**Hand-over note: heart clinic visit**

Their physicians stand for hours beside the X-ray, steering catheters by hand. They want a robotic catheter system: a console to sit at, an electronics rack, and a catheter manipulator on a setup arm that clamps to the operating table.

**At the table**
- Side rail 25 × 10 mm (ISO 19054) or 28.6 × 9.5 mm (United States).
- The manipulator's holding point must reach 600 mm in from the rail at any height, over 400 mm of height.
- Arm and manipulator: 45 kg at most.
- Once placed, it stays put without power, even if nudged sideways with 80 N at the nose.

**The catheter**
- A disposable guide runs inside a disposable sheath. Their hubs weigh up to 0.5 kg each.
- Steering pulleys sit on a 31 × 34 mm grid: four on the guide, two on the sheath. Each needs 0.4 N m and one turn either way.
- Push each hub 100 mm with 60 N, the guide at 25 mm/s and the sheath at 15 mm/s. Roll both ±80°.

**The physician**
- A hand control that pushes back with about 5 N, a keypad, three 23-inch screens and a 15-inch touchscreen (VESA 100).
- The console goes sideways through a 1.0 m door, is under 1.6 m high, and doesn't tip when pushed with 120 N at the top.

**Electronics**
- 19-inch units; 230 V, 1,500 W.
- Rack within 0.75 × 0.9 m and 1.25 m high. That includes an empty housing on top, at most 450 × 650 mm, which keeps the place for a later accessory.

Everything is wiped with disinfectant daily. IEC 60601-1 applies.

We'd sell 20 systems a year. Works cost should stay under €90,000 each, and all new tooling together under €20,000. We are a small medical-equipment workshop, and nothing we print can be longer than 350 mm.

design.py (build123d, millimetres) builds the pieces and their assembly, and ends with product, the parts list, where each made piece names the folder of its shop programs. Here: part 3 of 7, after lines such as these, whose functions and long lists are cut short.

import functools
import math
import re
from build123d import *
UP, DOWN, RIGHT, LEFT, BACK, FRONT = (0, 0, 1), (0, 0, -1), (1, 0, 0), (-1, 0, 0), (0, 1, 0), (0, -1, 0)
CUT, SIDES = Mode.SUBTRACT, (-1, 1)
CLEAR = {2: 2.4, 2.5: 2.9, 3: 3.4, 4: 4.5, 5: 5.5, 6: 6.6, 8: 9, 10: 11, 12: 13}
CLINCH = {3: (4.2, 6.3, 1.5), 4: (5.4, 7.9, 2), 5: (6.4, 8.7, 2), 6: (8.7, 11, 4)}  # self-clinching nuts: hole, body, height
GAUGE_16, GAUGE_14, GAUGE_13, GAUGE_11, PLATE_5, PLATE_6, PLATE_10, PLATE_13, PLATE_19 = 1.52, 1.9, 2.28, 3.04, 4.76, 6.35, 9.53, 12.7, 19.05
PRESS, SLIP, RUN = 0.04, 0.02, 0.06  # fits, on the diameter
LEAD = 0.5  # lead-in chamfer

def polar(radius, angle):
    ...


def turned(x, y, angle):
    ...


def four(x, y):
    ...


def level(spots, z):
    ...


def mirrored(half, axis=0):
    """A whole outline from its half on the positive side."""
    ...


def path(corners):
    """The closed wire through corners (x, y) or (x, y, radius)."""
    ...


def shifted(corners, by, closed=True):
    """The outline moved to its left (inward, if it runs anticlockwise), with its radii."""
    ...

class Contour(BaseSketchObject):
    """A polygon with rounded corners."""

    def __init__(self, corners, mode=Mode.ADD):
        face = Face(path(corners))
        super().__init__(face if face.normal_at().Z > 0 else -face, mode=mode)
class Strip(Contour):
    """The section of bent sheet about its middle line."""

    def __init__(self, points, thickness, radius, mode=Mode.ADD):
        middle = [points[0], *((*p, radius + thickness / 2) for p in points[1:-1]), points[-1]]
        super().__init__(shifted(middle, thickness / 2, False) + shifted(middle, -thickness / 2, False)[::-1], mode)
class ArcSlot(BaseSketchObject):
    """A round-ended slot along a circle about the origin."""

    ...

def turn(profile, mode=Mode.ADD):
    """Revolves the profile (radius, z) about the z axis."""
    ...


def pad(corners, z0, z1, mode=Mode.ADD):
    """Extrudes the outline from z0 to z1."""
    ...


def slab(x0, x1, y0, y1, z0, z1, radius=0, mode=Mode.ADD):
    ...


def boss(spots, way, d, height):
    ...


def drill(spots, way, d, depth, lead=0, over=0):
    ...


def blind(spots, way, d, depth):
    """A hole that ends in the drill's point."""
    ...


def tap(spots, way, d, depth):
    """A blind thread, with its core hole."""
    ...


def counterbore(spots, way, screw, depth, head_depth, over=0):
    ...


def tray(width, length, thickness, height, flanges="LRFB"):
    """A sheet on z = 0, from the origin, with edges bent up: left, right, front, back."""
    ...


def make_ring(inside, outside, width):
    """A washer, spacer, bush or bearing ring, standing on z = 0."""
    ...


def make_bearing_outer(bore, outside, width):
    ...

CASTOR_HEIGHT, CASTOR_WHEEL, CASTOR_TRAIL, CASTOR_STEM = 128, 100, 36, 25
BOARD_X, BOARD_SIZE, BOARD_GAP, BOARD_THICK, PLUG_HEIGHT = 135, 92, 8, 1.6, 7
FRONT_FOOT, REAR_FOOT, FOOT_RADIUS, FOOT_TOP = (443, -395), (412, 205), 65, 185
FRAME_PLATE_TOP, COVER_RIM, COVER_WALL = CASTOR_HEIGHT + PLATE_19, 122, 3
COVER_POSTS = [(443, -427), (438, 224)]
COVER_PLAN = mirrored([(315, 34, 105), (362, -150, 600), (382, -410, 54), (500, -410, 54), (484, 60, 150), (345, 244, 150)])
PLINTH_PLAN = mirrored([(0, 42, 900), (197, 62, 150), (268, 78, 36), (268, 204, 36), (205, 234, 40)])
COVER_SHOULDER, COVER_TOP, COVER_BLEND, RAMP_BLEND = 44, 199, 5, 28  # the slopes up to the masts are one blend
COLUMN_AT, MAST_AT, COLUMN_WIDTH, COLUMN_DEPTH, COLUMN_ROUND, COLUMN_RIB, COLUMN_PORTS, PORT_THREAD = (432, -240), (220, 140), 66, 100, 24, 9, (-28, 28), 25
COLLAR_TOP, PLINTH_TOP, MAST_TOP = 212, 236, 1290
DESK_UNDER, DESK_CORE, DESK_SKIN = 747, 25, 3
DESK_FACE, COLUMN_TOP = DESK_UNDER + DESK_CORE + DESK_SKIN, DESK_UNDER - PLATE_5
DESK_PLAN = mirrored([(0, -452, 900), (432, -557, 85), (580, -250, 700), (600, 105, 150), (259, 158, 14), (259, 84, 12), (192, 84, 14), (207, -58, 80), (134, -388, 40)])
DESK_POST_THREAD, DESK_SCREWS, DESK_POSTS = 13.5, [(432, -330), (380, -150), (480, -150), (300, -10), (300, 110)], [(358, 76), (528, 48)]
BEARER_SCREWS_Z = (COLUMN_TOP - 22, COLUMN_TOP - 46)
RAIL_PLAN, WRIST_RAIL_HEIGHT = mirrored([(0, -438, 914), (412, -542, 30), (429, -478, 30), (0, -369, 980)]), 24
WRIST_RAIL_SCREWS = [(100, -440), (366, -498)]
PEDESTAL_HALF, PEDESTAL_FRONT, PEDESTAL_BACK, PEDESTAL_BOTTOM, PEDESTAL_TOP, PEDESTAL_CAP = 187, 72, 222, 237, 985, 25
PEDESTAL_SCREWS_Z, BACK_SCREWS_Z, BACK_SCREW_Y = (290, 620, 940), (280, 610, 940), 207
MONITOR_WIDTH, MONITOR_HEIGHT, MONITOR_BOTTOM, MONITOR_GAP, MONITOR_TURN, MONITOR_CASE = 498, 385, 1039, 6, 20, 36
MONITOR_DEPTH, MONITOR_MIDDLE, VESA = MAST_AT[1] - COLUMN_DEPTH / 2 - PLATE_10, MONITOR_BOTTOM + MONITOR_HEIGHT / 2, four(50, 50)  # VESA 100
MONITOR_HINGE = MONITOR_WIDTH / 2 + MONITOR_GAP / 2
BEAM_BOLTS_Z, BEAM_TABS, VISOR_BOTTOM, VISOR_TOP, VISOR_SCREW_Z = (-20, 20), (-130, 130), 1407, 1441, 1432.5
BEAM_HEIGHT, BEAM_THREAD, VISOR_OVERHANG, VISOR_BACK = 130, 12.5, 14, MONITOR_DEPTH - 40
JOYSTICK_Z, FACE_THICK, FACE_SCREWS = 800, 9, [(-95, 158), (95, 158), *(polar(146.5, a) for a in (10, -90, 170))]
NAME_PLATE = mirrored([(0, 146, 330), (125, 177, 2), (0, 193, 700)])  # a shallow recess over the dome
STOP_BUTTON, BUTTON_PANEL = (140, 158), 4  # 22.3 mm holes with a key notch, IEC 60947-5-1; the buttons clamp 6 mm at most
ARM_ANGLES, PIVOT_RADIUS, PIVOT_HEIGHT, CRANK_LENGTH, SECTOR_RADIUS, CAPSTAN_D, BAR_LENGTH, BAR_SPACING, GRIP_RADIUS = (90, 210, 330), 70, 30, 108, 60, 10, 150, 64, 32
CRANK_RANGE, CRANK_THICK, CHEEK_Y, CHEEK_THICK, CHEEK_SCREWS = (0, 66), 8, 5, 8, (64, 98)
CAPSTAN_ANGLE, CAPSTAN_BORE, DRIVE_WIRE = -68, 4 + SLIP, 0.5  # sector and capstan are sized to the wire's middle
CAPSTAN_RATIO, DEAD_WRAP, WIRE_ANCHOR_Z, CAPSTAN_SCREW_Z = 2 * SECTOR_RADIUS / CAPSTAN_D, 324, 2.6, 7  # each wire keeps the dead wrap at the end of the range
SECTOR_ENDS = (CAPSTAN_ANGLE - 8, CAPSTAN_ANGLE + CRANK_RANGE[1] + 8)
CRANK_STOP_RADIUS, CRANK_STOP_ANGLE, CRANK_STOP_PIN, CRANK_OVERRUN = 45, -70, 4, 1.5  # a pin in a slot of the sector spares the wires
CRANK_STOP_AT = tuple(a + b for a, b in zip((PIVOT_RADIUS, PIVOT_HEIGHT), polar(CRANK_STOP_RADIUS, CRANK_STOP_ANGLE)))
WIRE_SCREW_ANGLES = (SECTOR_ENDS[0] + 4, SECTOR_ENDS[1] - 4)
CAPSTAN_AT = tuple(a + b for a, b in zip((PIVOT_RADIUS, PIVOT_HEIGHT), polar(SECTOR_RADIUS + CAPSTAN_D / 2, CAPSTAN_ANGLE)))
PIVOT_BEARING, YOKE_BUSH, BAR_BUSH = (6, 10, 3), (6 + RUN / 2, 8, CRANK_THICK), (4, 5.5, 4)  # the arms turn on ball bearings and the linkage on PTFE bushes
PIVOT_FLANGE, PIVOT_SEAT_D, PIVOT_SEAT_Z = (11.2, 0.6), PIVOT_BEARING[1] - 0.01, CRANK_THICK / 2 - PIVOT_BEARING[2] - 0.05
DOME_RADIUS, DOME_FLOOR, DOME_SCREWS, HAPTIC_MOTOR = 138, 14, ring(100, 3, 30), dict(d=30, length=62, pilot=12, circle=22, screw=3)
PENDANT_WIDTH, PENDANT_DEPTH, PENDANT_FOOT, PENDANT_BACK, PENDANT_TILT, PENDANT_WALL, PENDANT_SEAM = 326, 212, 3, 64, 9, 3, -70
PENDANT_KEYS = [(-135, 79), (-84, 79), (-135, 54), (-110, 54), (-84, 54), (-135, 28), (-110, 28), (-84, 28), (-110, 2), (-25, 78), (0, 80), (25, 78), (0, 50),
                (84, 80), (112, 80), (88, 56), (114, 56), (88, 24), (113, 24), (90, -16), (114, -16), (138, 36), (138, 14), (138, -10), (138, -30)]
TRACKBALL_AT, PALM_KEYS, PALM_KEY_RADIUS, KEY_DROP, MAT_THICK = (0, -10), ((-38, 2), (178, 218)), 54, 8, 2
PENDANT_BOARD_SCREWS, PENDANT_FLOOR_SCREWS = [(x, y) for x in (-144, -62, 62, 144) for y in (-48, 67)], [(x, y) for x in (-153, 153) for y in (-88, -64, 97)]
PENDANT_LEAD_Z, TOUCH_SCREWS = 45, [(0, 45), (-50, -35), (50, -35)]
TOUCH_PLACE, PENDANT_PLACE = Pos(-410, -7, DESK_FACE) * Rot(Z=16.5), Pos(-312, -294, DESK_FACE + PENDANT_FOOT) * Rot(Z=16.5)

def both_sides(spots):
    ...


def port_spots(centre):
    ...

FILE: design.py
def make_base_frame():
    """Steel plate under the cover, also the ballast"""
    with BuildPart() as frame:
        with BuildSketch():
            Contour(mirrored([(326, 60, 112), (378, -150, 500), (398, -444, 42), (487, -444, 42), (462, 60, 150), (447, 120, 100), (460, 252, 44), (384, 252, 18), (366, 200, 20)]))
            with Locations(*both_sides([FRONT_FOOT, REAR_FOOT])):
                Circle(6, mode=CUT)
        extrude(amount=PLATE_19)
        drill(level(port_spots(COLUMN_AT) + port_spots(MAST_AT), PLATE_19), UP, CLEAR[8], PLATE_19)
        drill(level(both_sides(COVER_POSTS), PLATE_19), UP, CLEAR[5], PLATE_19)
    return frame.part


def column_plan(centre, margin):
    (x, y), w, d = centre, COLUMN_WIDTH / 2 + margin, COLUMN_DEPTH / 2 + margin
    return [(x + a * w, y + b * d, COLUMN_ROUND + margin) for a, b in ((-1, -1), (1, -1), (1, 1), (-1, 1))]


def tapered(plan, inset, top, lean, edge):
    """A drafted block from under the cover's rim up to top, with a rounded edge; plan is its outline at the rim."""
    low = COVER_RIM - 10 - inset
    face = Face(path(shifted(plan, inset)))
    block = Solid.extrude(Pos(0, 0, low) * face, (0, 0, top - inset - low))
    block = block.draft(block.faces().filter_by(Axis.Z, reverse=True), Plane.XY.offset(COVER_RIM), lean)
    return block.fillet(edge - inset, block.edges().group_by(Axis.Z)[-1])


@functools.cache
def cover_body(inset):
    """The console base's outer body, or the room inside it; it runs on below the rim."""
    blocks, r = [], FOOT_RADIUS
    for side in SIDES:
        x, y = side * FRONT_FOOT[0], FRONT_FOOT[1]
        blocks.append(tapered([(x - r, y - r, r - 4), (x + r, y - r, r - 4), (x + r, y + r, r - 4), (x - r, y + r, r - 4)], inset, FOOT_TOP, 4, 18))
        x, y = side * REAR_FOOT[0], REAR_FOOT[1]
        blocks.append(tapered([(x - r + 16, y - 150, 40), (x + r - 16, y - 150, 40), (x + r, y + r, r - 8), (x - r, y + r, r - 8)], inset, FOOT_TOP, 4, 18))
        blocks.append(tapered(column_plan((side * COLUMN_AT[0], COLUMN_AT[1]), 16), inset, COLLAR_TOP, 4, 7.5))
    blocks.append(tapered(PLINTH_PLAN, inset, PLINTH_TOP, 3, 8))
    with BuildPart() as body:
        add(tapered(COVER_PLAN, inset, COVER_TOP, 8, COVER_SHOULDER))
        for block in blocks:
            add(block)
            creases = [edge for edge in body.edges(Select.NEW) if edge.center().Z > COVER_RIM - 9 - inset]
            fillet(creases, (RAMP_BLEND if block is blocks[-1] else COVER_BLEND) + inset)
    return body.part


def make_base_cover():
    with BuildPart() as cover:
        add(cover_body(0))
        add(cover_body(COVER_WALL), mode=CUT)
        slab(-600, 600, -600, 400, 0, COVER_RIM, mode=CUT)
        for x, y in both_sides([COLUMN_AT, MAST_AT]):
            pad(column_plan((x, y), 1), COLLAR_TOP - 6, PLINTH_TOP + 1, CUT)
    return cover.part


COVER_POST_LENGTH = FOOT_TOP - COVER_WALL - FRAME_PLATE_TOP


def make_cover_post():
    """Glued under the cover"""
    with BuildPart() as post:
        turn([(0, 0), (9.5, 0), (10, LEAD), (10, COVER_POST_LENGTH), (0, COVER_POST_LENGTH)])
        blind([(0, 0, 0)], DOWN, 3.8, 16)
    return post.part


def column(length):
    """The extrusion that columns and masts share, with a groove for a trim strip."""
    w, d = COLUMN_WIDTH / 2, COLUMN_DEPTH / 2
    with BuildSketch() as section:
        Contour(mirrored([(0, 3 - d), (6, 3 - d), (6, -d), (w, -d, COLUMN_ROUND), (w, d, COLUMN_ROUND)])[1:])
        Contour(mirrored([(7.5, -20.5, 6), (7.5, -35, 3), (2.5, -37, 2), (2.5, 6.5 - d, 2), (w - 3.5, 5 - d, 19), (w - 3.5, -7, 2), (w - COLUMN_RIB, -7, 2), (w - COLUMN_RIB, 7, 2), (w - 3.5, 7, 2),
                          (w - 3.5, d - 3.5, 20), (5, d - 3.5, 3), (5, 37, 2), (7.5, 35, 3), (7.5, 20.5, 6)]), mode=CUT)
        with Locations(*((0, y) for y in COLUMN_PORTS)):
            Circle(3.4, mode=CUT)
    extrude(section.sketch, length)
    drill([(0, y, 0) for y in COLUMN_PORTS], DOWN, 8, PORT_THREAD)
    drill([(0, y, length) for y in COLUMN_PORTS], UP, 8, PORT_THREAD)


def make_column():
    with BuildPart() as part:
        column(COLUMN_TOP - FRAME_PLATE_TOP)
    return part.part


def make_mast():
    """Stands with its groove to the rear; drilled alike on both sides, to serve left and right."""
    with BuildPart() as part:
        column(MAST_TOP - FRAME_PLATE_TOP)
        for side in SIDES:
            drill([(side * COLUMN_WIDTH / 2, 0, z - FRAME_PLATE_TOP) for z in (*PEDESTAL_SCREWS_Z, *BEARER_SCREWS_Z)], (side, 0, 0), 6, COLUMN_RIB + 0.1)
        tap([(0, COLUMN_DEPTH / 2, MONITOR_MIDDLE + z - FRAME_PLATE_TOP) for z in BEAM_BOLTS_Z], BACK, 6, BEAM_THREAD)
    return part.part


def make_trim_strip():
    with BuildPart() as strip:
        slab(-5.9, 5.9, -3, 0, 0, COLUMN_TOP - COLLAR_TOP - 1)
    return strip.part


def make_mast_cap():
    with BuildPart() as cap:
        with BuildSketch():
            Contour(column_plan((0, 0), 0))
            with Locations(*((0, y) for y in COLUMN_PORTS)):
                Circle(CLEAR[8] / 2, mode=CUT)
        extrude(amount=GAUGE_14)
    return cap.part


def make_desk_bearer(side):
    """Steel arm from mast to column under the desk"""
    wall = MAST_AT[0] + COLUMN_WIDTH / 2
    with BuildPart() as bearer:
        with BuildSketch():
            Contour([(wall + 12, MAST_AT[1] + 14), (wall + 12, -40, 20), (350, -130, 40), (400, -355, 25), (465, -355, 25), (510, -130, 60), (330, -60, 40), (330, MAST_AT[1] - 4, 10)])
            with Locations(*((COLUMN_AT[0], COLUMN_AT[1] + y) for y in COLUMN_PORTS)):
                Circle(CLEAR[8] / 2, mode=CUT)
            with Locations(*DESK_SCREWS):
                Circle(2.5, mode=CUT)
        extrude(amount=PLATE_5)
        with BuildSketch(Plane.XZ.offset(-MAST_AT[1] - 14)):
            Strip([(wall + 12, PLATE_5 / 2), (wall + PLATE_5 / 2, PLATE_5 / 2), (wall + PLATE_5 / 2, -60)], PLATE_5, PLATE_5)
        extrude(amount=38)
        drill([(wall, MAST_AT[1], z - COLUMN_TOP) for z in BEARER_SCREWS_Z], LEFT, CLEAR[6], PLATE_5)
        if side < 0:
            mirror(about=Plane.YZ, mode=Mode.REPLACE)
    return bearer.part


def desk_posts():
    return [*DESK_POSTS, (-DESK_POSTS[1][0], DESK_POSTS[1][1])]


def desk_through_holes(top, depth):
    drill(level(both_sides(WRIST_RAIL_SCREWS) + desk_posts(), top), UP, CLEAR[5], depth)
    drill([(TOUCH_PLACE * Pos(spot)).position + (0, 0, top - DESK_FACE) for spot in TOUCH_SCREWS], UP, CLEAR[5], depth)


def make_desk():
    with BuildPart() as desk:
        pad(DESK_PLAN, 0, DESK_CORE)
        fillet(desk.edges().filter_by(Plane.XY), 10)
        desk_through_holes(DESK_CORE, DESK_CORE)
        drill(level(port_spots(COLUMN_AT), 0), DOWN, 18, 10)
        blind(level(both_sides(DESK_SCREWS), 0), DOWN, 4, 18)
    return desk.part


def make_desk_top():
    with BuildPart() as top:
        pad(shifted(DESK_PLAN, 8), 0, DESK_SKIN)
        desk_through_holes(DESK_SKIN, DESK_SKIN)
    return top.part


def make_wrist_rail():
    with BuildPart() as rail:
        pad(RAIL_PLAN, 0, WRIST_RAIL_HEIGHT)
        fillet(rail.edges().group_by(Axis.Z)[-1], 12)
        blind(level(both_sides(WRIST_RAIL_SCREWS), 0), DOWN, 4, 15)
    return rail.part


def make_desk_post():
    with BuildPart() as post:
        turn([(0, 0), (11, 0), (11, 19), (10, 20), (0, 20)])
        tap([(0, 0, 0)], DOWN, 5, DESK_POST_THREAD)
    return post.part


def make_pedestal():
    """Its origin lies on the floor, under the middle of the console."""
    half, t = PEDESTAL_HALF - GAUGE_14 / 2, GAUGE_14
    with BuildPart() as pedestal:
        with BuildSketch(Plane.XY.offset(PEDESTAL_BOTTOM)):
            Strip([(-half, PEDESTAL_BACK), (-half, PEDESTAL_FRONT + t / 2), (half, PEDESTAL_FRONT + t / 2), (half, PEDESTAL_BACK)], t, 3)
        extrude(amount=PEDESTAL_TOP - PEDESTAL_BOTTOM)
        drill([(0, PEDESTAL_FRONT, JOYSTICK_Z)], FRONT, 2 * DOME_RADIUS + 2, t)
        drill([(x, PEDESTAL_FRONT, JOYSTICK_Z + z) for x, z in FACE_SCREWS], FRONT, CLEAR[3], t)
        drill([(s * STOP_BUTTON[0], PEDESTAL_FRONT, JOYSTICK_Z + STOP_BUTTON[1]) for s in SIDES], FRONT, 36, t)
        for side in SIDES:
            way = (side, 0, 0)
            drill([(side * PEDESTAL_HALF, MAST_AT[1], z) for z in PEDESTAL_SCREWS_Z], way, CLEAR[6], t)
            drill([(side * PEDESTAL_HALF, BACK_SCREW_Y, z) for z in BACK_SCREWS_Z], way, CLEAR[4], t)
            drill([(side * PEDESTAL_HALF, BACK_SCREW_Y, PEDESTAL_TOP - 8)], way, CLEAR[4], t)
    return pedestal.part


PEDESTAL_PORTS, PEDESTAL_SOCKET, PEDESTAL_BOARD_Z = [(-150, 268), (-150, 300), (-115, 300), (-50, 935), (0, 935), (50, 935)], (60, 300), 520
PEDESTAL_INLET, PEDESTAL_EARTH, PEDESTAL_FIBRE = (125, 300), (125, 345), (0, 300)
RECEIVER_AT, RECEIVER_SIZE, RECEIVER_SCREWS = (-50, 395), (180, 80, 30), [(-98, 0), (98, 0)]


def make_pedestal_back():
    half, t = PEDESTAL_HALF - GAUGE_14 * 1.5 - 0.1, GAUGE_14
    with BuildPart() as back:
        with BuildSketch(Plane.XY.offset(PEDESTAL_BOTTOM)):
            Strip([(-half, BACK_SCREW_Y - 10), (-half, PEDESTAL_BACK - t / 2), (half, PEDESTAL_BACK - t / 2), (half, BACK_SCREW_Y - 10)], t, t)
        extrude(amount=PEDESTAL_TOP - 17 - PEDESTAL_BOTTOM)
        drill([(x, PEDESTAL_BACK, z) for x, z in PEDESTAL_PORTS], BACK, 20, t)
        drill([(x, PEDESTAL_BACK, z) for x, z in (PEDESTAL_SOCKET, PEDESTAL_INLET)], BACK, 28.3, t)
        drill([(PEDESTAL_EARTH[0], PEDESTAL_BACK, PEDESTAL_EARTH[1])], BACK, CLEAR[4], t)
        drill([(PEDESTAL_FIBRE[0], PEDESTAL_BACK, PEDESTAL_FIBRE[1])], BACK, 20.3, t)
        drill([(RECEIVER_AT[0] + x, PEDESTAL_BACK, RECEIVER_AT[1] + y) for x, y in RECEIVER_SCREWS], BACK, CLINCH[4][0], t)
        drill([(x, PEDESTAL_BACK, PEDESTAL_BOARD_Z + y) for x, y in AMPLIFIER_SCREWS], BACK, CLINCH[3][0], t)
        for side in SIDES:
            drill([(side * (half + t / 2), BACK_SCREW_Y, z) for z in BACK_SCREWS_Z], (side, 0, 0), CLINCH[4][0], t)
    return back.part


def make_video_receiver():
    """Turns the fibre's signal into the four screens' pictures and USB; it has an ear at each end."""
    width, height, depth = RECEIVER_SIZE
    with BuildPart() as receiver:
        slab(-width / 2, width / 2, -height / 2, height / 2, 0, depth, 2)
        slab(-width / 2 - 16, width / 2 + 16, -15, 15, 0, 2, 3)
        drill(level(RECEIVER_SCREWS, 2), UP, CLEAR[4], 2)
    return receiver.part


def make_pedestal_cap():
    inner = PEDESTAL_HALF - GAUGE_14 - 0.2
    with BuildPart() as cap:
        slab(-PEDESTAL_HALF + 0.3, PEDESTAL_HALF - 0.3, PEDESTAL_FRONT, PEDESTAL_BACK, 0, PEDESTAL_CAP, 14)
        fillet(cap.edges().group_by(Axis.Z)[-1], 12)
        slab(-inner, inner, PEDESTAL_FRONT + 45, PEDESTAL_BACK - 1, -16, 0, 14)
        slab(16 - inner, inner - 16, PEDESTAL_FRONT + 55, PEDESTAL_BACK - 11, -16, PEDESTAL_CAP - 8, 10, CUT)
        for side in SIDES:
            drill([(side * inner, BACK_SCREW_Y, -8)], (side, 0, 0), 3.3, 13)
    return cap.part


def make_monitor():
    """Its face is y = 0, the middle of its mounting holes z = 0."""
    with BuildPart() as monitor:
        with BuildSketch(Plane.XZ):
            RectangleRounded(MONITOR_WIDTH, MONITOR_HEIGHT, 4)
        extrude(amount=-MONITOR_CASE)
        with BuildSketch(Plane.XZ.offset(-MONITOR_CASE)):
            RectangleRounded(360, 280, 25)
        extrude(amount=MONITOR_CASE - MONITOR_DEPTH, taper=20)
        with BuildSketch(Plane.XZ):
            Rectangle(MONITOR_WIDTH - 32, MONITOR_HEIGHT - 34)
        extrude(amount=-8, taper=20, mode=CUT)
        drill([(x, MONITOR_DEPTH, z) for x, z in VESA], BACK, 4, 10)
    return monitor.part


def make_monitor_screen():
    with BuildPart() as screen:
        slab(-MONITOR_WIDTH / 2 + 19.2, MONITOR_WIDTH / 2 - 19.2, 6, 8, -MONITOR_HEIGHT / 2 + 20.2, MONITOR_HEIGHT / 2 - 20.2)
    return screen.part


MONITORS = [Pos(side * MONITOR_HINGE, 0, MONITOR_MIDDLE) * Rot(Z=-side * MONITOR_TURN) * Pos(side * MONITOR_HINGE, 0, 0) if side else Pos(0, 0, MONITOR_MIDDLE) for side in (-1, 0, 1)]


def make_monitor_beam():
    """Plate behind the screens, with tabs for the visor."""
    y = MONITOR_DEPTH + PLATE_10 / 2
    knee = MONITOR_HINGE + y * math.tan(math.radians(MONITOR_TURN / 2))
    tip = (MONITORS[2] * Pos(160, y, 0)).position
    with BuildPart() as beam:
        with BuildSketch(Plane.XY.offset(MONITOR_MIDDLE - BEAM_HEIGHT / 2)):
            Strip([(-tip.X, tip.Y), (-knee, y), (knee, y), (tip.X, tip.Y)], PLATE_10, 14)
        extrude(amount=BEAM_HEIGHT)
        for place in MONITORS:
            back = Plane(place) * Pos(0, MONITOR_DEPTH, 0) * Rot(X=90)
            with BuildSketch(back):
                with Locations(*((x, 30) for x in BEAM_TABS)):
                    Rectangle(30, VISOR_TOP - MONITOR_MIDDLE - 30, align=(Align.CENTER, Align.MIN))
            extrude(amount=-PLATE_10)
            with BuildSketch(back):
                with Locations(*VESA, *((x, VISOR_SCREW_Z - MONITOR_MIDDLE) for x in BEAM_TABS)):
                    Circle(CLEAR[4] / 2)
            extrude(amount=-PLATE_10, mode=CUT)
        drill([(s * MAST_AT[0], MONITOR_DEPTH, MONITOR_MIDDLE + z) for s in SIDES for z in BEAM_BOLTS_Z], FRONT, CLEAR[6], PLATE_10)
    return beam.part


VISOR_UNDER = MONITOR_BOTTOM + MONITOR_HEIGHT + 0.5 - VISOR_BOTTOM
VISOR_SECTION = [(-1, 0), (-1, VISOR_UNDER), (VISOR_BACK, VISOR_UNDER), (VISOR_BACK, VISOR_TOP - VISOR_BOTTOM, 3), (-8, VISOR_TOP - VISOR_BOTTOM, 14), (-26, 17, 10), (-26, 0, 3)]


def make_visor(side):
    """One length of the hood over the screens, mitred to its neighbours: side -1, 0 or 1."""
    ends = [s * (MONITOR_HINGE - 0.2 + (VISOR_OVERHANG if s == side else 0)) for s in SIDES]
    lean = [0 if s == side else s * math.tan(math.radians(MONITOR_TURN / 2)) for s in SIDES]
    with BuildPart() as visor:
        with BuildSketch(Plane.YZ):
            Contour(VISOR_SECTION)
            Contour([(-3.5, 2.5, 1), (-3.5, VISOR_UNDER + 2.5, 3), (VISOR_BACK - 5, VISOR_UNDER + 2.5, 1), (VISOR_BACK - 5, 31.5, 1), (-7, 31.5, 11), (-23.5, 16, 8), (-23.5, 2.5, 1)], mode=CUT)
        extrude(amount=400, both=True)
        pad([(ends[0] - 40 * lean[0], -40), (ends[1] - 40 * lean[1], -40), (ends[1] + 100 * lean[1], 100), (ends[0] + 100 * lean[0], 100)], -1, 50, Mode.INTERSECT)
        drill([(x, VISOR_BACK, VISOR_SCREW_Z - VISOR_BOTTOM) for x in BEAM_TABS], BACK, 4, 5.5)
    return visor.part


def make_visor_cap():
    with BuildPart() as cap:
        pad(VISOR_SECTION, -1.5, 1.5)
    return cap.part


def make_joystick_face():
    with BuildPart() as face:
        with BuildSketch() as outline:
            Circle(153)
            Contour(mirrored([(112, 90), (112, 128, 10), (165, 136, 20), (165, 178, 22), (0, 198, 700)]))
            fillet([v for v in outline.vertices() if abs(math.hypot(v.X, v.Y) - 153) < 0.01 and v.Y > 0], 12)
            Circle(DOME_RADIUS + 2, mode=CUT)
        extrude(amount=FACE_THICK)
        with BuildSketch():
            with Locations(*both_sides([STOP_BUTTON])):
                Circle(22.3 / 2)
                with Locations((0, 10)):
                    SlotOverall(5.9, 3.3, rotation=90)
        extrude(amount=FACE_THICK, mode=CUT)
        pad(NAME_PLATE, FACE_THICK - 0.5, FACE_THICK, CUT)
        drill(level(both_sides([STOP_BUTTON]), 0), DOWN, 34, FACE_THICK - BUTTON_PANEL)
        tap(level(FACE_SCREWS, 0), DOWN, 3, 6)
    return face.part


def make_joystick_plate():
    """Behind the dome"""
    with BuildPart() as plate:
        with BuildSketch():
            Contour(mirrored([(70, -156, 40), (156, -80, 40), (156, 60, 40), (110, 110, 10), (110, 168, 8)]))
            with PolarLocations(0, 3, ARM_ANGLES[0]):
                Contour([(20, -7, 3), (130, -7, 3), (130, CHEEK_Y + CHEEK_THICK + 0.5, 3), (46, CHEEK_Y + CHEEK_THICK + 0.5, 3), (20, 5, 3)], mode=CUT)
                with Locations(*((x, 19) for x in CHEEK_SCREWS)):
                    Circle(2.5, mode=CUT)
            with Locations(*FACE_SCREWS, *DOME_SCREWS):
                Circle(CLEAR[3] / 2 + 0.1, mode=CUT)
        extrude(amount=-GAUGE_11)
    return plate.part


def joystick_dome_blank():
    turn([(0, 0), (DOME_RADIUS, 0), (DOME_RADIUS, DOME_FLOOR, 6), (105, 36, 90), (57, 50, 3), (40, DOME_FLOOR, 24), (0, DOME_FLOOR)])


def make_joystick_dome():
    with BuildPart() as dome:
        joystick_dome_blank()
        with BuildSketch():
            with PolarLocations(0, 3, ARM_ANGLES[0]):
                Contour([(20, -5, 5), (52, -10, 8), (140, -10), (140, 26), (50, 26, 6), (20, 6, 5)])
        extrude(amount=60, mode=CUT)
        with BuildSketch(Plane.XY.offset(8)):
            with PolarLocations(0, 3, ARM_ANGLES[0]):
                Contour([(110, -42, 6), (150, -52), (150, 52), (110, 42, 6)])
        extrude(amount=60, mode=CUT)
        with BuildSketch(Plane.XY.offset(16)):
            with PolarLocations(0, 3, ARM_ANGLES[0]):
                Contour([(68, 0), (62, -42, 6), (88, -62, 6), (101, -30, 60), (101, 0)])
        extrude(amount=60, mode=CUT)
        drill(level(DOME_SCREWS, 0), DOWN, 2.3, 11)
    return dome.part


def make_joystick_cheek():
    """Holds one arm's pivot and motor."""
    with BuildPart() as cheek:
        pad([(56, 42, 10), (56, -14, 8), (CAPSTAN_AT[0] - 17, CAPSTAN_AT[1] - 17, 10), (CAPSTAN_AT[0] + 17, CAPSTAN_AT[1] - 17, 10), (CAPSTAN_AT[0] + 17, 8, 8), (84, 42, 10)],
              -CHEEK_Y - CHEEK_THICK, -CHEEK_Y)
        slab(58, 104, 0, 9, -25, -CHEEK_Y - CHEEK_THICK, 2)
        drill([(PIVOT_RADIUS, PIVOT_HEIGHT, -CHEEK_Y)], UP, 5, CHEEK_THICK)
        drill([(*CRANK_STOP_AT, -CHEEK_Y)], UP, CRANK_STOP_PIN - SLIP, CHEEK_THICK)
        drill([(*CAPSTAN_AT, -CHEEK_Y)], UP, HAPTIC_MOTOR["pilot"], CHEEK_THICK)
        counterbore([(CAPSTAN_AT[0] + s * HAPTIC_MOTOR["circle"] / 2, CAPSTAN_AT[1], -CHEEK_Y) for s in SIDES], UP, 3, CHEEK_THICK, 3.5)
        drill([(x, 0, -19) for x in CHEEK_SCREWS], FRONT, 4, 9)
    return cheek.part


def make_pivot_bearing_outer():
    bore, outside, width = PIVOT_BEARING
    with BuildPart() as race:
        add(make_bearing_outer(bore, outside, width))
        add(Pos(0, 0, width - PIVOT_FLANGE[1]) * make_ring(outside - 1, *PIVOT_FLANGE))
    return race.part


def make_joystick_arm():
    """Crescent from the pivot to the elbow, which lies on +y, with the sector that the capstan's wire drives."""
    first, last = SECTOR_ENDS
    with BuildPart() as arm:
        with BuildSketch() as outline:
            Circle(SECTOR_RADIUS - DRIVE_WIRE / 2 - 0.05)
            Contour([(-12, 8, 8), (-12, -12, 10), polar(SECTOR_RADIUS - 2, first), polar(2 * SECTOR_RADIUS, first), polar(2 * SECTOR_RADIUS, last), (8, 14, 8)], mode=Mode.INTERSECT)
            Contour([(26, 0), (24, 66, 70), (-15, CRANK_LENGTH - 1, 6), (0, CRANK_LENGTH + 14, 6), (40, 72, 90), (44, 0)])
            fillet([v for v in outline.vertices() if 20 < v.X < 50 and 5 < v.Y < 20], 5)
            ArcSlot(CRANK_STOP_RADIUS, CRANK_STOP_ANGLE + CRANK_RANGE[0] - CRANK_OVERRUN, CRANK_STOP_ANGLE + CRANK_RANGE[1] + CRANK_OVERRUN, CRANK_STOP_PIN + 1.5, mode=CUT)
        extrude(amount=CRANK_THICK / 2, both=True)
        drill([(0, 0, CRANK_THICK / 2)], UP, PIVOT_SEAT_D, CRANK_THICK)
        for side in SIDES:
            drill([(0, 0, side * CRANK_THICK / 2)], (0, 0, side), 11.5, PIVOT_FLANGE[1] + 0.05)
        drill(level([polar(SECTOR_RADIUS - 4, a) for a in WIRE_SCREW_ANGLES], CRANK_THICK / 2), UP, 3, CRANK_THICK)  # the wires are drawn taut and clamped under these screws
        drill([(0, CRANK_LENGTH, CRANK_THICK / 2)], UP, YOKE_BUSH[1], CRANK_THICK)
    return arm.part


BARREL = (CAPSTAN_D - DRIVE_WIRE) / 2 - 0.05


def capstan_blank():
    turn([(CAPSTAN_BORE / 2, -4), (BARREL, -4), (BARREL, 10), (CAPSTAN_BORE / 2, 10)])


def make_capstan():
    with BuildPart() as capstan:
        capstan_blank()
        drill([(BARREL, 0, side * WIRE_ANCHOR_Z) for side in SIDES], RIGHT, 1.5, BARREL)  # for the wires' crimped ends
        drill([(BARREL, 0, CAPSTAN_SCREW_Z)], RIGHT, 2.5, BARREL)
    return capstan.part


YOKE_D, YOKE_HALF, YOKE_GROOVE, YOKE_FLAT = 7.938, BAR_SPACING / 2 + 4, CRANK_THICK / 2 + 0.1, 1.5


def yoke_blank():
    turn([(0, -YOKE_HALF), (YOKE_D / 2, -YOKE_HALF), (YOKE_D / 2, -YOKE_GROOVE), (3, -YOKE_GROOVE), (3, YOKE_GROOVE), (2.5, YOKE_GROOVE), (2.5, YOKE_GROOVE + 0.75), (3, YOKE_GROOVE + 0.75),
          (3, YOKE_HALF - 0.3), (2.7, YOKE_HALF), (0, YOKE_HALF)])


def make_yoke():
    """Cross bar of a parallelogram; its ends carry the bars."""
    with BuildPart() as yoke:
        yoke_blank()
        for side in SIDES:
            slab(YOKE_FLAT, 5, -5, 5, *sorted((side * (YOKE_HALF - 14), side * (YOKE_HALF + 1))), mode=CUT)
        drill([(YOKE_FLAT, 0, s * BAR_SPACING / 2) for s in SIDES], RIGHT, 3, 6)
    return yoke.part


def make_joystick_bar():
    with BuildPart() as bar:
        with BuildSketch():
            SlotCenterPoint((BAR_LENGTH / 2, 0), (0, 0), 7.5)
            with Locations((0, 0), (BAR_LENGTH, 0)):
                Circle(4.75)
                Circle(BAR_BUSH[1] / 2, mode=CUT)
        extrude(amount=PLATE_5)
    return bar.part


def make_grip_plate():
    with BuildPart() as plate:
        with BuildSketch(Plane.XY.offset(-6)):
            Contour([(*turned(r, t, a), edge) for a in ARM_ANGLES
                     for r, t, edge in ((16, -14, 8), (24, -CRANK_THICK / 2, 4), (GRIP_RADIUS + 6, -CRANK_THICK / 2, 1.5), (GRIP_RADIUS + 6, CRANK_THICK / 2, 1.5), (24, CRANK_THICK / 2, 4))])
        extrude(amount=12)
        for a in ARM_ANGLES:
            drill([(*turned(GRIP_RADIUS, CRANK_THICK / 2, a), 0)], (*polar(1, a + 90), 0), YOKE_BUSH[1], CRANK_THICK)
        drill([(0, 0, 6)], UP, CLEAR[6], 12)
    return plate.part


def make_grip_ball():
    """The catheter follows the grip only while the button on it is held"""
    with BuildPart() as knob:
        with Locations((0, 0, 36)):
            Sphere(20)
        boss([(0, 0, 36)], BACK, 10, 21)
        boss([(0, 0, 0)], UP, 14, 20)
        drill([(0, 0, 0)], DOWN, 6, 14)
    return knob.part


TOUCH_FACE, TOUCH_DEPTH, TOUCH_PLATE = Plane(origin=(0, -92, 155), x_dir=RIGHT, z_dir=(0, *polar(1, 138))), 48, 3

def make_desk_stand():
    with BuildPart() as stand:
        turn([(0, 0), (112, 0), (112, 12, 5), (88, 30, 60), (22, 104, 20), (0, 104)])
        with BuildSketch(Plane.YZ):
            Contour([(-112, 14), (45, 14, 12), (30, 74, 35), (-112, 74)])
        extrude(amount=120, both=True, mode=CUT)
        slab(-38, 38, -70, 50, 10, 76)
        with BuildSketch(TOUCH_FACE.offset(-TOUCH_DEPTH)):
            RectangleRounded(84, 110, 14)
        extrude(amount=-47)
        with BuildSketch(TOUCH_FACE.offset(-TOUCH_DEPTH)):
            RectangleRounded(116, 116, 8)
            with Locations(*VESA):
                Circle(CLEAR[4] / 2, mode=CUT)
        extrude(amount=-TOUCH_PLATE)
        split(bisect_by=TOUCH_FACE.offset(-TOUCH_DEPTH), keep=Keep.BOTTOM)
        drill(level(TOUCH_SCREWS, 0), DOWN, 5, 10)
    return stand.part


def make_touchscreen():
    with BuildPart() as case:
        with BuildSketch():
            RectangleRounded(325, 255, 14)
        extrude(amount=-36)
        with BuildSketch(Plane.XY.offset(-36)):
            RectangleRounded(315, 245, 14)
        extrude(amount=36 - TOUCH_DEPTH, taper=40)
        with BuildSketch():
            Rectangle(310, 234)
        extrude(amount=-8, taper=15, mode=CUT)
        drill(level(VESA, -TOUCH_DEPTH), DOWN, 4, 10)
    return case.part


def make_touch_glass():
    with BuildPart() as glass:
        with BuildSketch(Plane.XY.offset(-8)):
            Rectangle(305, 229)
        extrude(amount=1.5)
    return glass.part


PENDANT_FACE = Pos(0, 0, PENDANT_BACK - PENDANT_DEPTH / 2 * math.tan(math.radians(PENDANT_TILT))) * Rot(X=PENDANT_TILT)


def pendant_plan(inset):
    w, d = PENDANT_WIDTH / 2, PENDANT_DEPTH / 2
    return shifted(mirrored([(w - 3, -d, 7), (w + 2, 0, 1500), (w - 3, d, 7)]), inset)


def pendant_keys(margin):
    """The outline of all keys, in the sloping face."""
    with BuildSketch() as keys:
        with Locations(*PENDANT_KEYS):
            SlotOverall(17 + 2 * margin, 13 + 2 * margin)
        with Locations(TRACKBALL_AT):
            for start, end in PALM_KEYS:
                ArcSlot(PALM_KEY_RADIUS, start, end, 16 + 2 * margin)
    return keys.sketch


@functools.cache
def pendant_case():
    """Shell and wrist rest in one."""
    d, slope = PENDANT_DEPTH / 2, math.tan(math.radians(PENDANT_TILT))

    def form(inset):
        with BuildPart() as body:
            pad(pendant_plan(inset), -inset, PENDANT_BACK + 5)
            with BuildSketch(Plane.YZ):
                Contour(shifted([(-d - 0.5, -10), (d + 0.5, -10), (d + 0.5, PENDANT_BACK, 5), (-d - 0.5, PENDANT_BACK - (PENDANT_DEPTH + 1) * slope, 28)], inset))
            extrude(amount=PENDANT_WIDTH, both=True, mode=Mode.INTERSECT)
        return body.part

    outer, room = form(0), form(PENDANT_WALL)
    with BuildPart() as case:
        add(outer)
        add(room, mode=CUT)
        for x, y in PENDANT_FLOOR_SCREWS:
            boss([(x, y, GAUGE_16)], UP, 9, PENDANT_BACK - (d - y) * slope - GAUGE_16 - (2 if y > PENDANT_SEAM else 6))
        drill(level(PENDANT_FLOOR_SCREWS, GAUGE_16), DOWN, 2.3, 10)
    return case.part


def make_pendant_wrist_rest():
    case = pendant_case()
    with BuildPart() as rest:
        add(case)
        split(bisect_by=Plane.XZ.offset(0.25 - PENDANT_SEAM))
    return rest.part


def make_pendant_shell():
    case, face = pendant_case(), Plane(PENDANT_FACE)
    with BuildPart() as shell:
        add(case)
        split(bisect_by=Plane.XZ.offset(-0.25 - PENDANT_SEAM), keep=Keep.BOTTOM)
        spots = [face.from_local_coords((x, y, -KEY_DROP)) for x, y in PENDANT_BOARD_SCREWS]
        boss(spots, face.z_dir, 7, KEY_DROP - 2)
        boss([spot + face.z_dir * MAT_THICK for spot in spots], face.z_dir, 9, KEY_DROP - MAT_THICK - 2)
        drill(spots, -face.z_dir, 2.3, KEY_DROP - 1.5)
        extrude(face * pendant_keys(0.5), -PENDANT_WALL - 0.5, mode=CUT)
        drill([face.from_local_coords((*TRACKBALL_AT, 0))], face.z_dir, 44, PENDANT_WALL + 0.5)
        drill([(0, PENDANT_DEPTH / 2, PENDANT_LEAD_Z)], BACK, 9, 6)
    return shell.part


def make_pendant_floor():
    with BuildPart() as floor:
        with BuildSketch():
            Contour(pendant_plan(PENDANT_WALL + 0.5))
            with Locations(*PENDANT_FLOOR_SCREWS):
                Circle(1.6, mode=CUT)
        extrude(amount=GAUGE_16)
    return floor.part


KEY_BOARD, KEY_PLUG = (300, 146, 16), (0, 80)
KEY_WEB, KEY_WEB_THICK, KEY_TRAVEL = 2, 0.7, 1.2  # width and level thickness of the 45 degree web that carries each key


@functools.cache
def key_webs(margin):
    """A 45 degree cone on the mat round each key."""
    feet, tops = pendant_keys(margin).faces(), pendant_keys(0).faces()
    for foot in feet:
        top = min(tops, key=lambda face: (face.center() - foot.center()).length)
        loft([Pos(0, 0, MAT_THICK) * foot, Pos(0, 0, MAT_THICK + margin) * top], ruled=True)


@functools.cache
def key_hollows():
    """The room under the keys and their webs."""
    with BuildPart() as hollows:
        extrude(pendant_keys(KEY_WEB), MAT_THICK)
        key_webs(KEY_WEB)
        extrude(Pos(0, 0, KEY_TRAVEL) * pendant_keys(-2.5), KEY_DROP, mode=CUT)
    return hollows.part


def make_key_mat():
    """Silicone mat on the key board; each key stands on a thin web, with a carbon pill under it."""
    hollows, skirt = key_hollows(), KEY_WEB + KEY_WEB_THICK
    with BuildPart() as mat:
        with BuildSketch():
            with Locations((0, KEY_BOARD[2] + 1.5)):
                RectangleRounded(KEY_BOARD[0], KEY_BOARD[1] + 3, 5)
            with Locations(*PENDANT_BOARD_SCREWS):
                Circle(3.6, mode=CUT)
            with Locations(TRACKBALL_AT):
                Circle(26, mode=CUT)
        extrude(amount=MAT_THICK)
        key_webs(skirt)
        extrude(pendant_keys(0), KEY_DROP + 2)
        add(hollows, mode=CUT)
    return mat.part


def make_key_board():
    with BuildPart() as board:
        with BuildSketch():
            with Locations((0, KEY_BOARD[2])):
                RectangleRounded(KEY_BOARD[0], KEY_BOARD[1], 5)
            with Locations(*PENDANT_BOARD_SCREWS):
                Circle(1.6, mode=CUT)
        extrude(amount=BOARD_THICK)
    return board.part


def make_trackball():
    with BuildPart() as module:
        with Locations((0, 0, 5)):
            Sphere(12.5)
        slab(-20, 20, -20, 20, -10, 0, mode=CUT)
        turn([(0, 0), (25, 0), (25, KEY_DROP - PENDANT_WALL - 0.5), (21.8, KEY_DROP - PENDANT_WALL - 0.5), (21.8, KEY_DROP + 1), (13, KEY_DROP + 3), (0, KEY_DROP + 3)])
    return module.part


# ================================================================ electronics rack
# Its frame: the door's face is y = 0
RACK_WIDTH, RACK_DEPTH, RACK_TOP, LID_HEIGHT, DOOR_DEPTH, DOOR_GAP = 600, 750, 962, 40, 20, 4
RACK_BOTTOM, SIDE_TOP = CASTOR_HEIGHT, RACK_TOP - LID_HEIGHT
BODY_FRONT, BODY_BACK, SIDE_FLANGE = DOOR_DEPTH + 1, RACK_DEPTH - GAUGE_16, 58
RACK_CASTORS = [(x, y) for x in (70, RACK_WIDTH - 70) for y in (85, RACK_DEPTH - 70)]
DOOR_KNOBS, DOOR_HINGES_Z, HINGE_SCREWS = [(52, 170), (52, 880)], (178, 872), (-13, 13)
BACK_SCREWS = [(x, z) for x in (40, RACK_WIDTH - 40) for z in (170, 525, 880)]
HATCH_LEFT, HATCH_RIGHT, HATCH_SILL, HATCH_HEAD, HATCH_DEPTH, HATCH_OPEN, BAY_DEPTH = 351, 517, 802, 894, 12, 110, 90
HATCH_PIVOT = (6, HATCH_SILL + 6 * math.tan(math.radians(HATCH_OPEN / 2)))
HATCH_MIDDLE, TONGUE_DEPTH = (HATCH_LEFT + HATCH_RIGHT) / 2, 22
HATCH_STOP = (HATCH_MIDDLE - 30, HATCH_DEPTH + 3.5)
RECESS_LEFT, RECESS_RIGHT, RECESS_BOTTOM, RECESS_TOP, RECESS_DEPTH, RECESS_RIM = 96, 504, 374, 526, 62, 21
FAN_CENTRES, FAN_SIZE, FAN_HOLES, FAN_STAND, FAN_SLOT, FAN_SHROUD = [(150, 788), (150, 668)], 92, four(41.25, 41.25), 17, (4.2, 14), 108
VENT_LEFT, VENT_BOTTOM, VENT_COLUMNS, VENT_ROWS, VENT_PITCH, VENT_SLOT = 55, 204.5, 57, 6, (8.75, 22), (4.2, 18)
POWER_BUTTON = (549, 161)
# 19 inch rack, IEC 60297: holes 465 apart, units of 44.45
RAIL_Y, RAIL_HOLE_X, RAIL_EDGE, RACK_UNIT, UNIT_HALF = (140, 640), RACK_WIDTH / 2 - 232.5, 75, 44.45, 215
RUNNER_X, UNIT_FLOOR = 58, 1.8
RACK_SLOTS = {"Battery backup": (290, 2), "Amplifier chassis": (290 + 2 * RACK_UNIT, 3), "Video unit": (290 + 5 * RACK_UNIT, 1), "Control computer": (290 + 6 * RACK_UNIT, 4),
      "Workstation computer": (290 + 10 * RACK_UNIT, 4)}
TRANSFORMER_AT, TRANSFORMER_FEET = (300, 520), four(110, 80)
SUPPLY_PLACES, SUPPLY_FEET = [(135 + 110 * k, 250) for k in range(4)], [(0, -100), (0, 100)]
AMPLIFIER_SIZE, AMPLIFIER_SCREWS, AMPLIFIER_PLACES, CHASSIS_DEPTH = (160, 100), four(75, 45), [(x, y) for x in (-100, 100) for y in (90, 230)], 320
AMPLIFIER_STANDOFF = 10
AMPLIFIER_GAP = AMPLIFIER_STANDOFF - GAUGE_14
AMPLIFIER_INLET, AMPLIFIER_LOGIC, AMPLIFIER_INPUT, AMPLIFIER_OUTLETS = (-58, -36), (66, -22), (66, -8), [(x, 38) for x in (-46, 2, 50)]
CHASSIS_PORTS, CHASSIS_SCREW_Z = [(x, 44) for x in (-100, 0, 100)], 17
ROUND_SOCKETS, DATA_SOCKETS, FIBRE_SOCKETS = [(300, 449), (370, 449), (465, 449)], [(119 + 27 * k, 434) for k in range(4)], [(136, 477), (190, 477)]
COAX_SOCKETS, EARTH_STUD, COMB_AT, LOOP_PLUG_AT = [(232, 475), (268, 475), (263, 432)], (229, 432), (158, 14), (335, 28)
BACK_PORTS, BACK_FIBRE, BACK_EARTH, FLOOR_EARTH = [(130, 215), (200, 215), (270, 215)], (340, 215), (90, 215), (130, 630)
BOX_WIDTH, BOX_HEIGHT, BOX_DEPTH, BOX_END, BOX_PLINTH = 390, 154, 570, 9, 12  # left empty
BOX_SLIT = (110, 4.5)  # vent under each end
BOX_PLACE = Pos(279, 40, RACK_TOP + BOX_PLINTH + BOX_HEIGHT / 2) * Rot(Z=-1.5)


def unit_screws(name):
    """Heights of the screws of a unit; the rails take the same on both sides."""
    bottom, units = RACK_SLOTS[name]
    inset = 38.1 if units > 2 else 6.35
    return [bottom + inset, bottom + units * RACK_UNIT - inset]


def make_rack_floor():
    inset = GAUGE_14
    with BuildPart() as floor:
        tray(RACK_WIDTH - 2 * inset, BODY_BACK - BODY_FRONT - 2 * inset - 8, GAUGE_11, 30, "LR")
        shift = lambda spots: [(x - inset, y - BODY_FRONT - inset - 4, GAUGE_11) for x, y in spots]
        drill(shift(RACK_CASTORS), UP, CLEAR[12], GAUGE_11)
        drill(shift([(TRANSFORMER_AT[0] + x, TRANSFORMER_AT[1] + y) for x, y in TRANSFORMER_FEET]), UP, CLINCH[6][0], GAUGE_11)
        drill(shift([FLOOR_EARTH]), UP, CLEAR[4], GAUGE_11)
        drill(shift([(a + x, b + y) for a, b in SUPPLY_PLACES for x, y in SUPPLY_FEET]), UP, CLINCH[4][0], GAUGE_11)
    return floor.part


def make_rack_side(side):
    """side -1 is the left; the right one carries the door's hinges. Its outer face is x = 0."""
    t = GAUGE_14
    with BuildPart() as panel:
        with BuildSketch(Plane.XY.offset(RACK_BOTTOM)):
            Strip([(-side * SIDE_FLANGE, BODY_FRONT + t / 2), (-side * t / 2, BODY_FRONT + t / 2), (-side * t / 2, BODY_BACK - t / 2), (-side * SIDE_FLANGE, BODY_BACK - t / 2)], t, t)
        extrude(amount=SIDE_TOP - RACK_BOTTOM)
        drill([(-side * x, BODY_BACK, z) for x, z in BACK_SCREWS[:3]], BACK, CLINCH[4][0], t)
        if side < 0:
            drill([(x, BODY_FRONT, z) for x, z in DOOR_KNOBS], FRONT, CLINCH[4][0], t)
        else:
            drill([(0, BODY_FRONT + 13, z + dz) for z in DOOR_HINGES_Z for dz in HINGE_SCREWS], RIGHT, CLINCH[4][0], t)
            with BuildSketch(Plane.XZ.offset(-BODY_FRONT)):
                with Locations((POWER_BUTTON[0] - RACK_WIDTH - 5, POWER_BUTTON[1])):
                    RectangleRounded(60, 36, 5)
            extrude(amount=-t, mode=CUT)
    return panel.part


def make_rack_lid():
    with BuildPart() as lid:
        tray(RACK_WIDTH, RACK_DEPTH, GAUGE_14, LID_HEIGHT)
    return lid.part


def make_rack_rail(side):
    t = GAUGE_13
    with BuildPart() as rail:
        with BuildSketch(Plane.XY.offset(RACK_BOTTOM + 40)):
            Strip([(-side * RAIL_EDGE, t / 2), (-side * (GAUGE_14 + t / 2), t / 2), (-side * (GAUGE_14 + t / 2), 32)], t, t)
        extrude(amount=SIDE_TOP - RACK_BOTTOM - 44)
        drill([(-side * RAIL_HOLE_X, 0, z) for name in RACK_SLOTS for z in unit_screws(name)], FRONT, CLINCH[5][0], t)
    return rail.part


def make_runner():
    """Angle under one side of a unit, between front and rear rails."""
    t = GAUGE_14
    with BuildPart() as runner:
        with BuildSketch():
            Strip([(t / 2, 22), (t / 2, -t / 2), (42, -t / 2)], t, t)
        extrude(amount=(RAIL_Y[1] - RAIL_Y[0] - GAUGE_13) / 2, both=True)
    return runner.part


def vent_spots():
    return [(VENT_LEFT + VENT_PITCH[0] * i, VENT_BOTTOM + VENT_PITCH[1] * j) for i in range(VENT_COLUMNS) for j in range(VENT_ROWS)]


def fan_slot_spots():
    return [(x + 8 * i, z + 18 * j) for x, z in FAN_CENTRES for j in range(-2, 3) for i in range(-5, 6) if abs(j) < 2 or abs(i) < 4]


def make_rack_door():
    """Lies as it is cut: x across, y down from its top edge, its flanges toward +z."""
    top = SIDE_TOP - DOOR_GAP
    flat = lambda spots: [(x, top - z) for x, z in spots]
    with BuildPart() as door:
        tray(RACK_WIDTH, top - RACK_BOTTOM, GAUGE_14, DOOR_DEPTH)
        drill([(RACK_WIDTH, top - z - dz, 12) for z in DOOR_HINGES_Z for dz in HINGE_SCREWS], RIGHT, CLINCH[4][0], GAUGE_14)
        with BuildSketch():
            Contour(flat([(HATCH_LEFT, HATCH_SILL), (HATCH_RIGHT, HATCH_SILL), (HATCH_RIGHT, HATCH_HEAD), (HATCH_LEFT, HATCH_HEAD)]))
            Contour(flat([(RECESS_LEFT, RECESS_BOTTOM), (RECESS_RIGHT, RECESS_BOTTOM), (RECESS_RIGHT, RECESS_TOP), (RECESS_LEFT, RECESS_TOP)]))
            with Locations(*flat(DOOR_KNOBS)):
                Circle(3)
            with Locations(*flat([POWER_BUTTON])):
                Circle(11.15)
            with Locations(*flat([(468, 154)])):
                Rectangle(9, 13)
            with Locations(*flat(fan_slot_spots())):
                Rectangle(*FAN_SLOT)
            with Locations(*flat(vent_spots())):
                Rectangle(*VENT_SLOT)
        extrude(amount=GAUGE_14, mode=CUT, clean=False)
    return door.part


def make_rack_back():
    with BuildPart() as back:
        with BuildSketch():
            Contour([(4, RACK_BOTTOM, 3), (RACK_WIDTH - 4, RACK_BOTTOM, 3), (RACK_WIDTH - 4, SIDE_TOP - 1, 3), (4, SIDE_TOP - 1, 3)])
            with Locations(*BACK_SCREWS, BACK_EARTH):
                Circle(CLEAR[4] / 2, mode=CUT)
            with Locations((RACK_WIDTH / 2, 780)):
                with GridLocations(16, 70, 24, 2):
                    SlotOverall(60, 6, rotation=90, mode=CUT)
            with Locations(*BACK_PORTS):
                Circle(14.15, mode=CUT)
            with Locations(BACK_FIBRE):
                Circle(10.15, mode=CUT)
        extrude(amount=GAUGE_16)
    return back.part


PANEL_SOCKETS = {"Round socket": (ROUND_SOCKETS, 38, 11, 28, 26, 22, False), "Data socket": (DATA_SOCKETS, 22, 4, 18, 24, 13, True), "Fibre socket": (FIBRE_SOCKETS, 30, 12, 20, 22, 11, True),
                 "Coaxial socket": (COAX_SOCKETS, 15, 16, 10, 14, 8, False), "Earth stud": ([EARTH_STUD], 22, 22, 10, 14, 0, False)}


def make_recess():
    """The tray behind the door that carries the sockets; x across, y up."""
    t = GAUGE_16
    with BuildPart() as recess:
        tray(RECESS_RIGHT - RECESS_LEFT + 2 * t, RECESS_TOP - RECESS_BOTTOM + 2 * t, t, RECESS_DEPTH + t - GAUGE_14)
        for spots, _, _, thread_d, *_ in PANEL_SOCKETS.values():
            drill([(x - RECESS_LEFT + t, z - RECESS_BOTTOM + t, t) for x, z in spots], UP, thread_d + 0.3, t)
        drill([(COMB_AT[0] + s * 44 - RECESS_LEFT + t, 0, RECESS_DEPTH + t - COMB_AT[1]) for s in SIDES], FRONT, 3.2, t)
    return recess.part


def make_recess_frame():
    with BuildPart() as frame:
        with BuildSketch():
            RectangleRounded(RECESS_RIGHT - RECESS_LEFT + 2 * RECESS_RIM, RECESS_TOP - RECESS_BOTTOM + 2 * RECESS_RIM, 2)
            Rectangle(RECESS_RIGHT - RECESS_LEFT, RECESS_TOP - RECESS_BOTTOM, mode=CUT)
        extrude(amount=0.91)
    return frame.part


def make_cable_comb():
    with BuildPart() as comb:
        slab(-53, 53, -10, 10, 0, 32, 3)
        with BuildSketch(Plane.XZ):
            with Locations(*((x, 32) for x in (-34, -6, 24))):
                Contour([(-7, 1), (-2, -8), (-5, -18, 3), (5, -18, 3), (2, -8), (7, 1)])
        extrude(amount=11, both=True, mode=CUT)
        drill([(s * 44, 0, 0) for s in SIDES], DOWN, 2.3, 11)
    return comb.part


def make_hatch_bay():
    t = GAUGE_14
    with BuildPart() as bay:
        with BuildSketch(Plane.XZ.offset(-t)):
            Strip([(HATCH_LEFT - t / 2, HATCH_SILL - 6), (HATCH_LEFT - t / 2, HATCH_HEAD + t / 2), (HATCH_RIGHT + t / 2, HATCH_HEAD + t / 2), (HATCH_RIGHT + t / 2, HATCH_SILL - 6)], t, t)
        extrude(amount=-BAY_DEPTH)
        drill([(HATCH_LEFT, *HATCH_PIVOT)], RIGHT, 3.1, t)
        drill([(HATCH_RIGHT, *HATCH_PIVOT)], LEFT, 3.1, t)
        drill([(*HATCH_STOP, HATCH_HEAD)], DOWN, CLINCH[4][0], t)
        slab(HATCH_MIDDLE - 9, HATCH_MIDDLE + 28, TONGUE_DEPTH - 0.3, TONGUE_DEPTH + 4, HATCH_HEAD, HATCH_HEAD + t, 1, CUT)  # keeper for the lock's tongue
    return bay.part


HATCH_WIDTH, HATCH_HEIGHT, HATCH_PLAY = HATCH_RIGHT - HATCH_LEFT - 2, HATCH_HEAD - HATCH_SILL - 4, 2
HATCH_LOCK = (HATCH_WIDTH / 2, 24)


def make_hatch():
    """x across, y down from its top edge, flanges toward +z."""
    t = GAUGE_16
    with BuildPart() as hatch:
        tray(HATCH_WIDTH, HATCH_HEIGHT, t, HATCH_DEPTH, "LRF")
        drill([(*HATCH_LOCK, t)], UP, 16.3, t)
        for x, way in ((0, LEFT), (HATCH_WIDTH, RIGHT)):
            drill([(x, HATCH_HEAD - HATCH_PLAY - HATCH_PIVOT[1], HATCH_PIVOT[0])], way, 4.2, t)
    return hatch.part


def make_hatch_lock():
    with BuildPart() as lock:
        turn([(5.05, -17), (8, -17), (8, 0), (10.5, 0), (10.5, 2), (9, 4), (6.05, 4), (6.05, 2), (5.05, 2)])
    return lock.part


def make_lock_barrel():
    """With its key in; the square on its end drives the tongue."""
    with BuildPart() as barrel:
        turn([(0, -TONGUE_DEPTH), (6, -TONGUE_DEPTH), (6, -17.1), (5, -17.1), (5, 2.05), (6, 2.05), (6, 4), (0, 4)])
        slab(-3.5, 3.5, -3.5, 3.5, -TONGUE_DEPTH - 1.8, -TONGUE_DEPTH)
        slab(-1, 1, -4, 4, 4, 12)
        boss([(-1, 0, 20)], RIGHT, 20, 2)
        drill([(0, 0, -TONGUE_DEPTH - 1.8)], DOWN, 4, 9)
    return barrel.part


def make_lock_tongue():
    with BuildPart() as tongue:
        slab(-8, 34, -7, 7, -TONGUE_DEPTH - 2, -TONGUE_DEPTH, 4)
        slab(-3.55, 3.55, -3.55, 3.55, -TONGUE_DEPTH - 2, -TONGUE_DEPTH, mode=CUT)
    return tongue.part


def make_fan_shroud():
    """A tray whose rim is welded to the door, so that the fan draws only through the door's slots."""
    t, middle = GAUGE_14, FAN_SHROUD / 2
    with BuildPart() as shroud:
        tray(FAN_SHROUD, FAN_SHROUD, t, FAN_STAND)
        drill([(middle, middle, t)], UP, 88, t)
        drill([(middle + x, middle + y, t) for x, y in FAN_HOLES], UP, CLINCH[4][0], t)
    return shroud.part


def make_fan():
    with BuildPart() as fan:
        slab(-FAN_SIZE / 2, FAN_SIZE / 2, -FAN_SIZE / 2, FAN_SIZE / 2, 0, 25, 5)
        drill([(0, 0, 25)], UP, 88, 25)
        boss([(0, 0, 1)], UP, 38, 24)
        with BuildSketch(Plane.XY.offset(8)):
            with PolarLocations(31, 7):
                Rectangle(28, 9, rotation=20)
        extrude(amount=2)
        drill(level(FAN_HOLES, 25), UP, 4.4, 25)
    return fan.part


def make_air_filter():
    with BuildPart() as mat:
        slab(-252, 252, -72, 72, 0, 8, 4)
    return mat.part


def make_door_knob():
    with BuildPart() as knob:
        turn([(0, -26), (2, -26), (2, 0), (12, 0), (12, 7, 2), (5, 7), (5, 5), (0, 5)])
    return knob.part


def make_hinge_leaf(door):
    """Lift-off hinge on the cabinet's right side, x outward: the leaf on the door, or the one with the pin."""
    with BuildPart() as leaf:
        y0, y1 = (3, BODY_FRONT - 3.5) if door else (BODY_FRONT + 4, BODY_FRONT + 21)
        slab(0, 4, y0, y1, -22, 22, 1)
        if door:
            slab(2, 9, BODY_FRONT - 5, BODY_FRONT + 3.5, 0, 22, 1)
            drill([(5.5, BODY_FRONT, 0)], DOWN, 4.1, 16)
        else:
            slab(2, 9, BODY_FRONT - 3.2, BODY_FRONT + 6, -22, 0, 1)
            boss([(5.5, BODY_FRONT, 0)], UP, 4, 14)
        drill([(4, 12 if door else BODY_FRONT + 13, z) for z in HINGE_SCREWS], RIGHT, CLEAR[4], 4)
    return leaf.part


def rack_panel(name, thickness):
    units = RACK_SLOTS[name][1]
    slab(-241.3, 241.3, -thickness, 0, 0.4, units * RACK_UNIT - 0.4)
    drill([(s * 232.5, 0, z - RACK_SLOTS[name][0]) for s in SIDES for z in unit_screws(name)], BACK, 6.6, thickness)
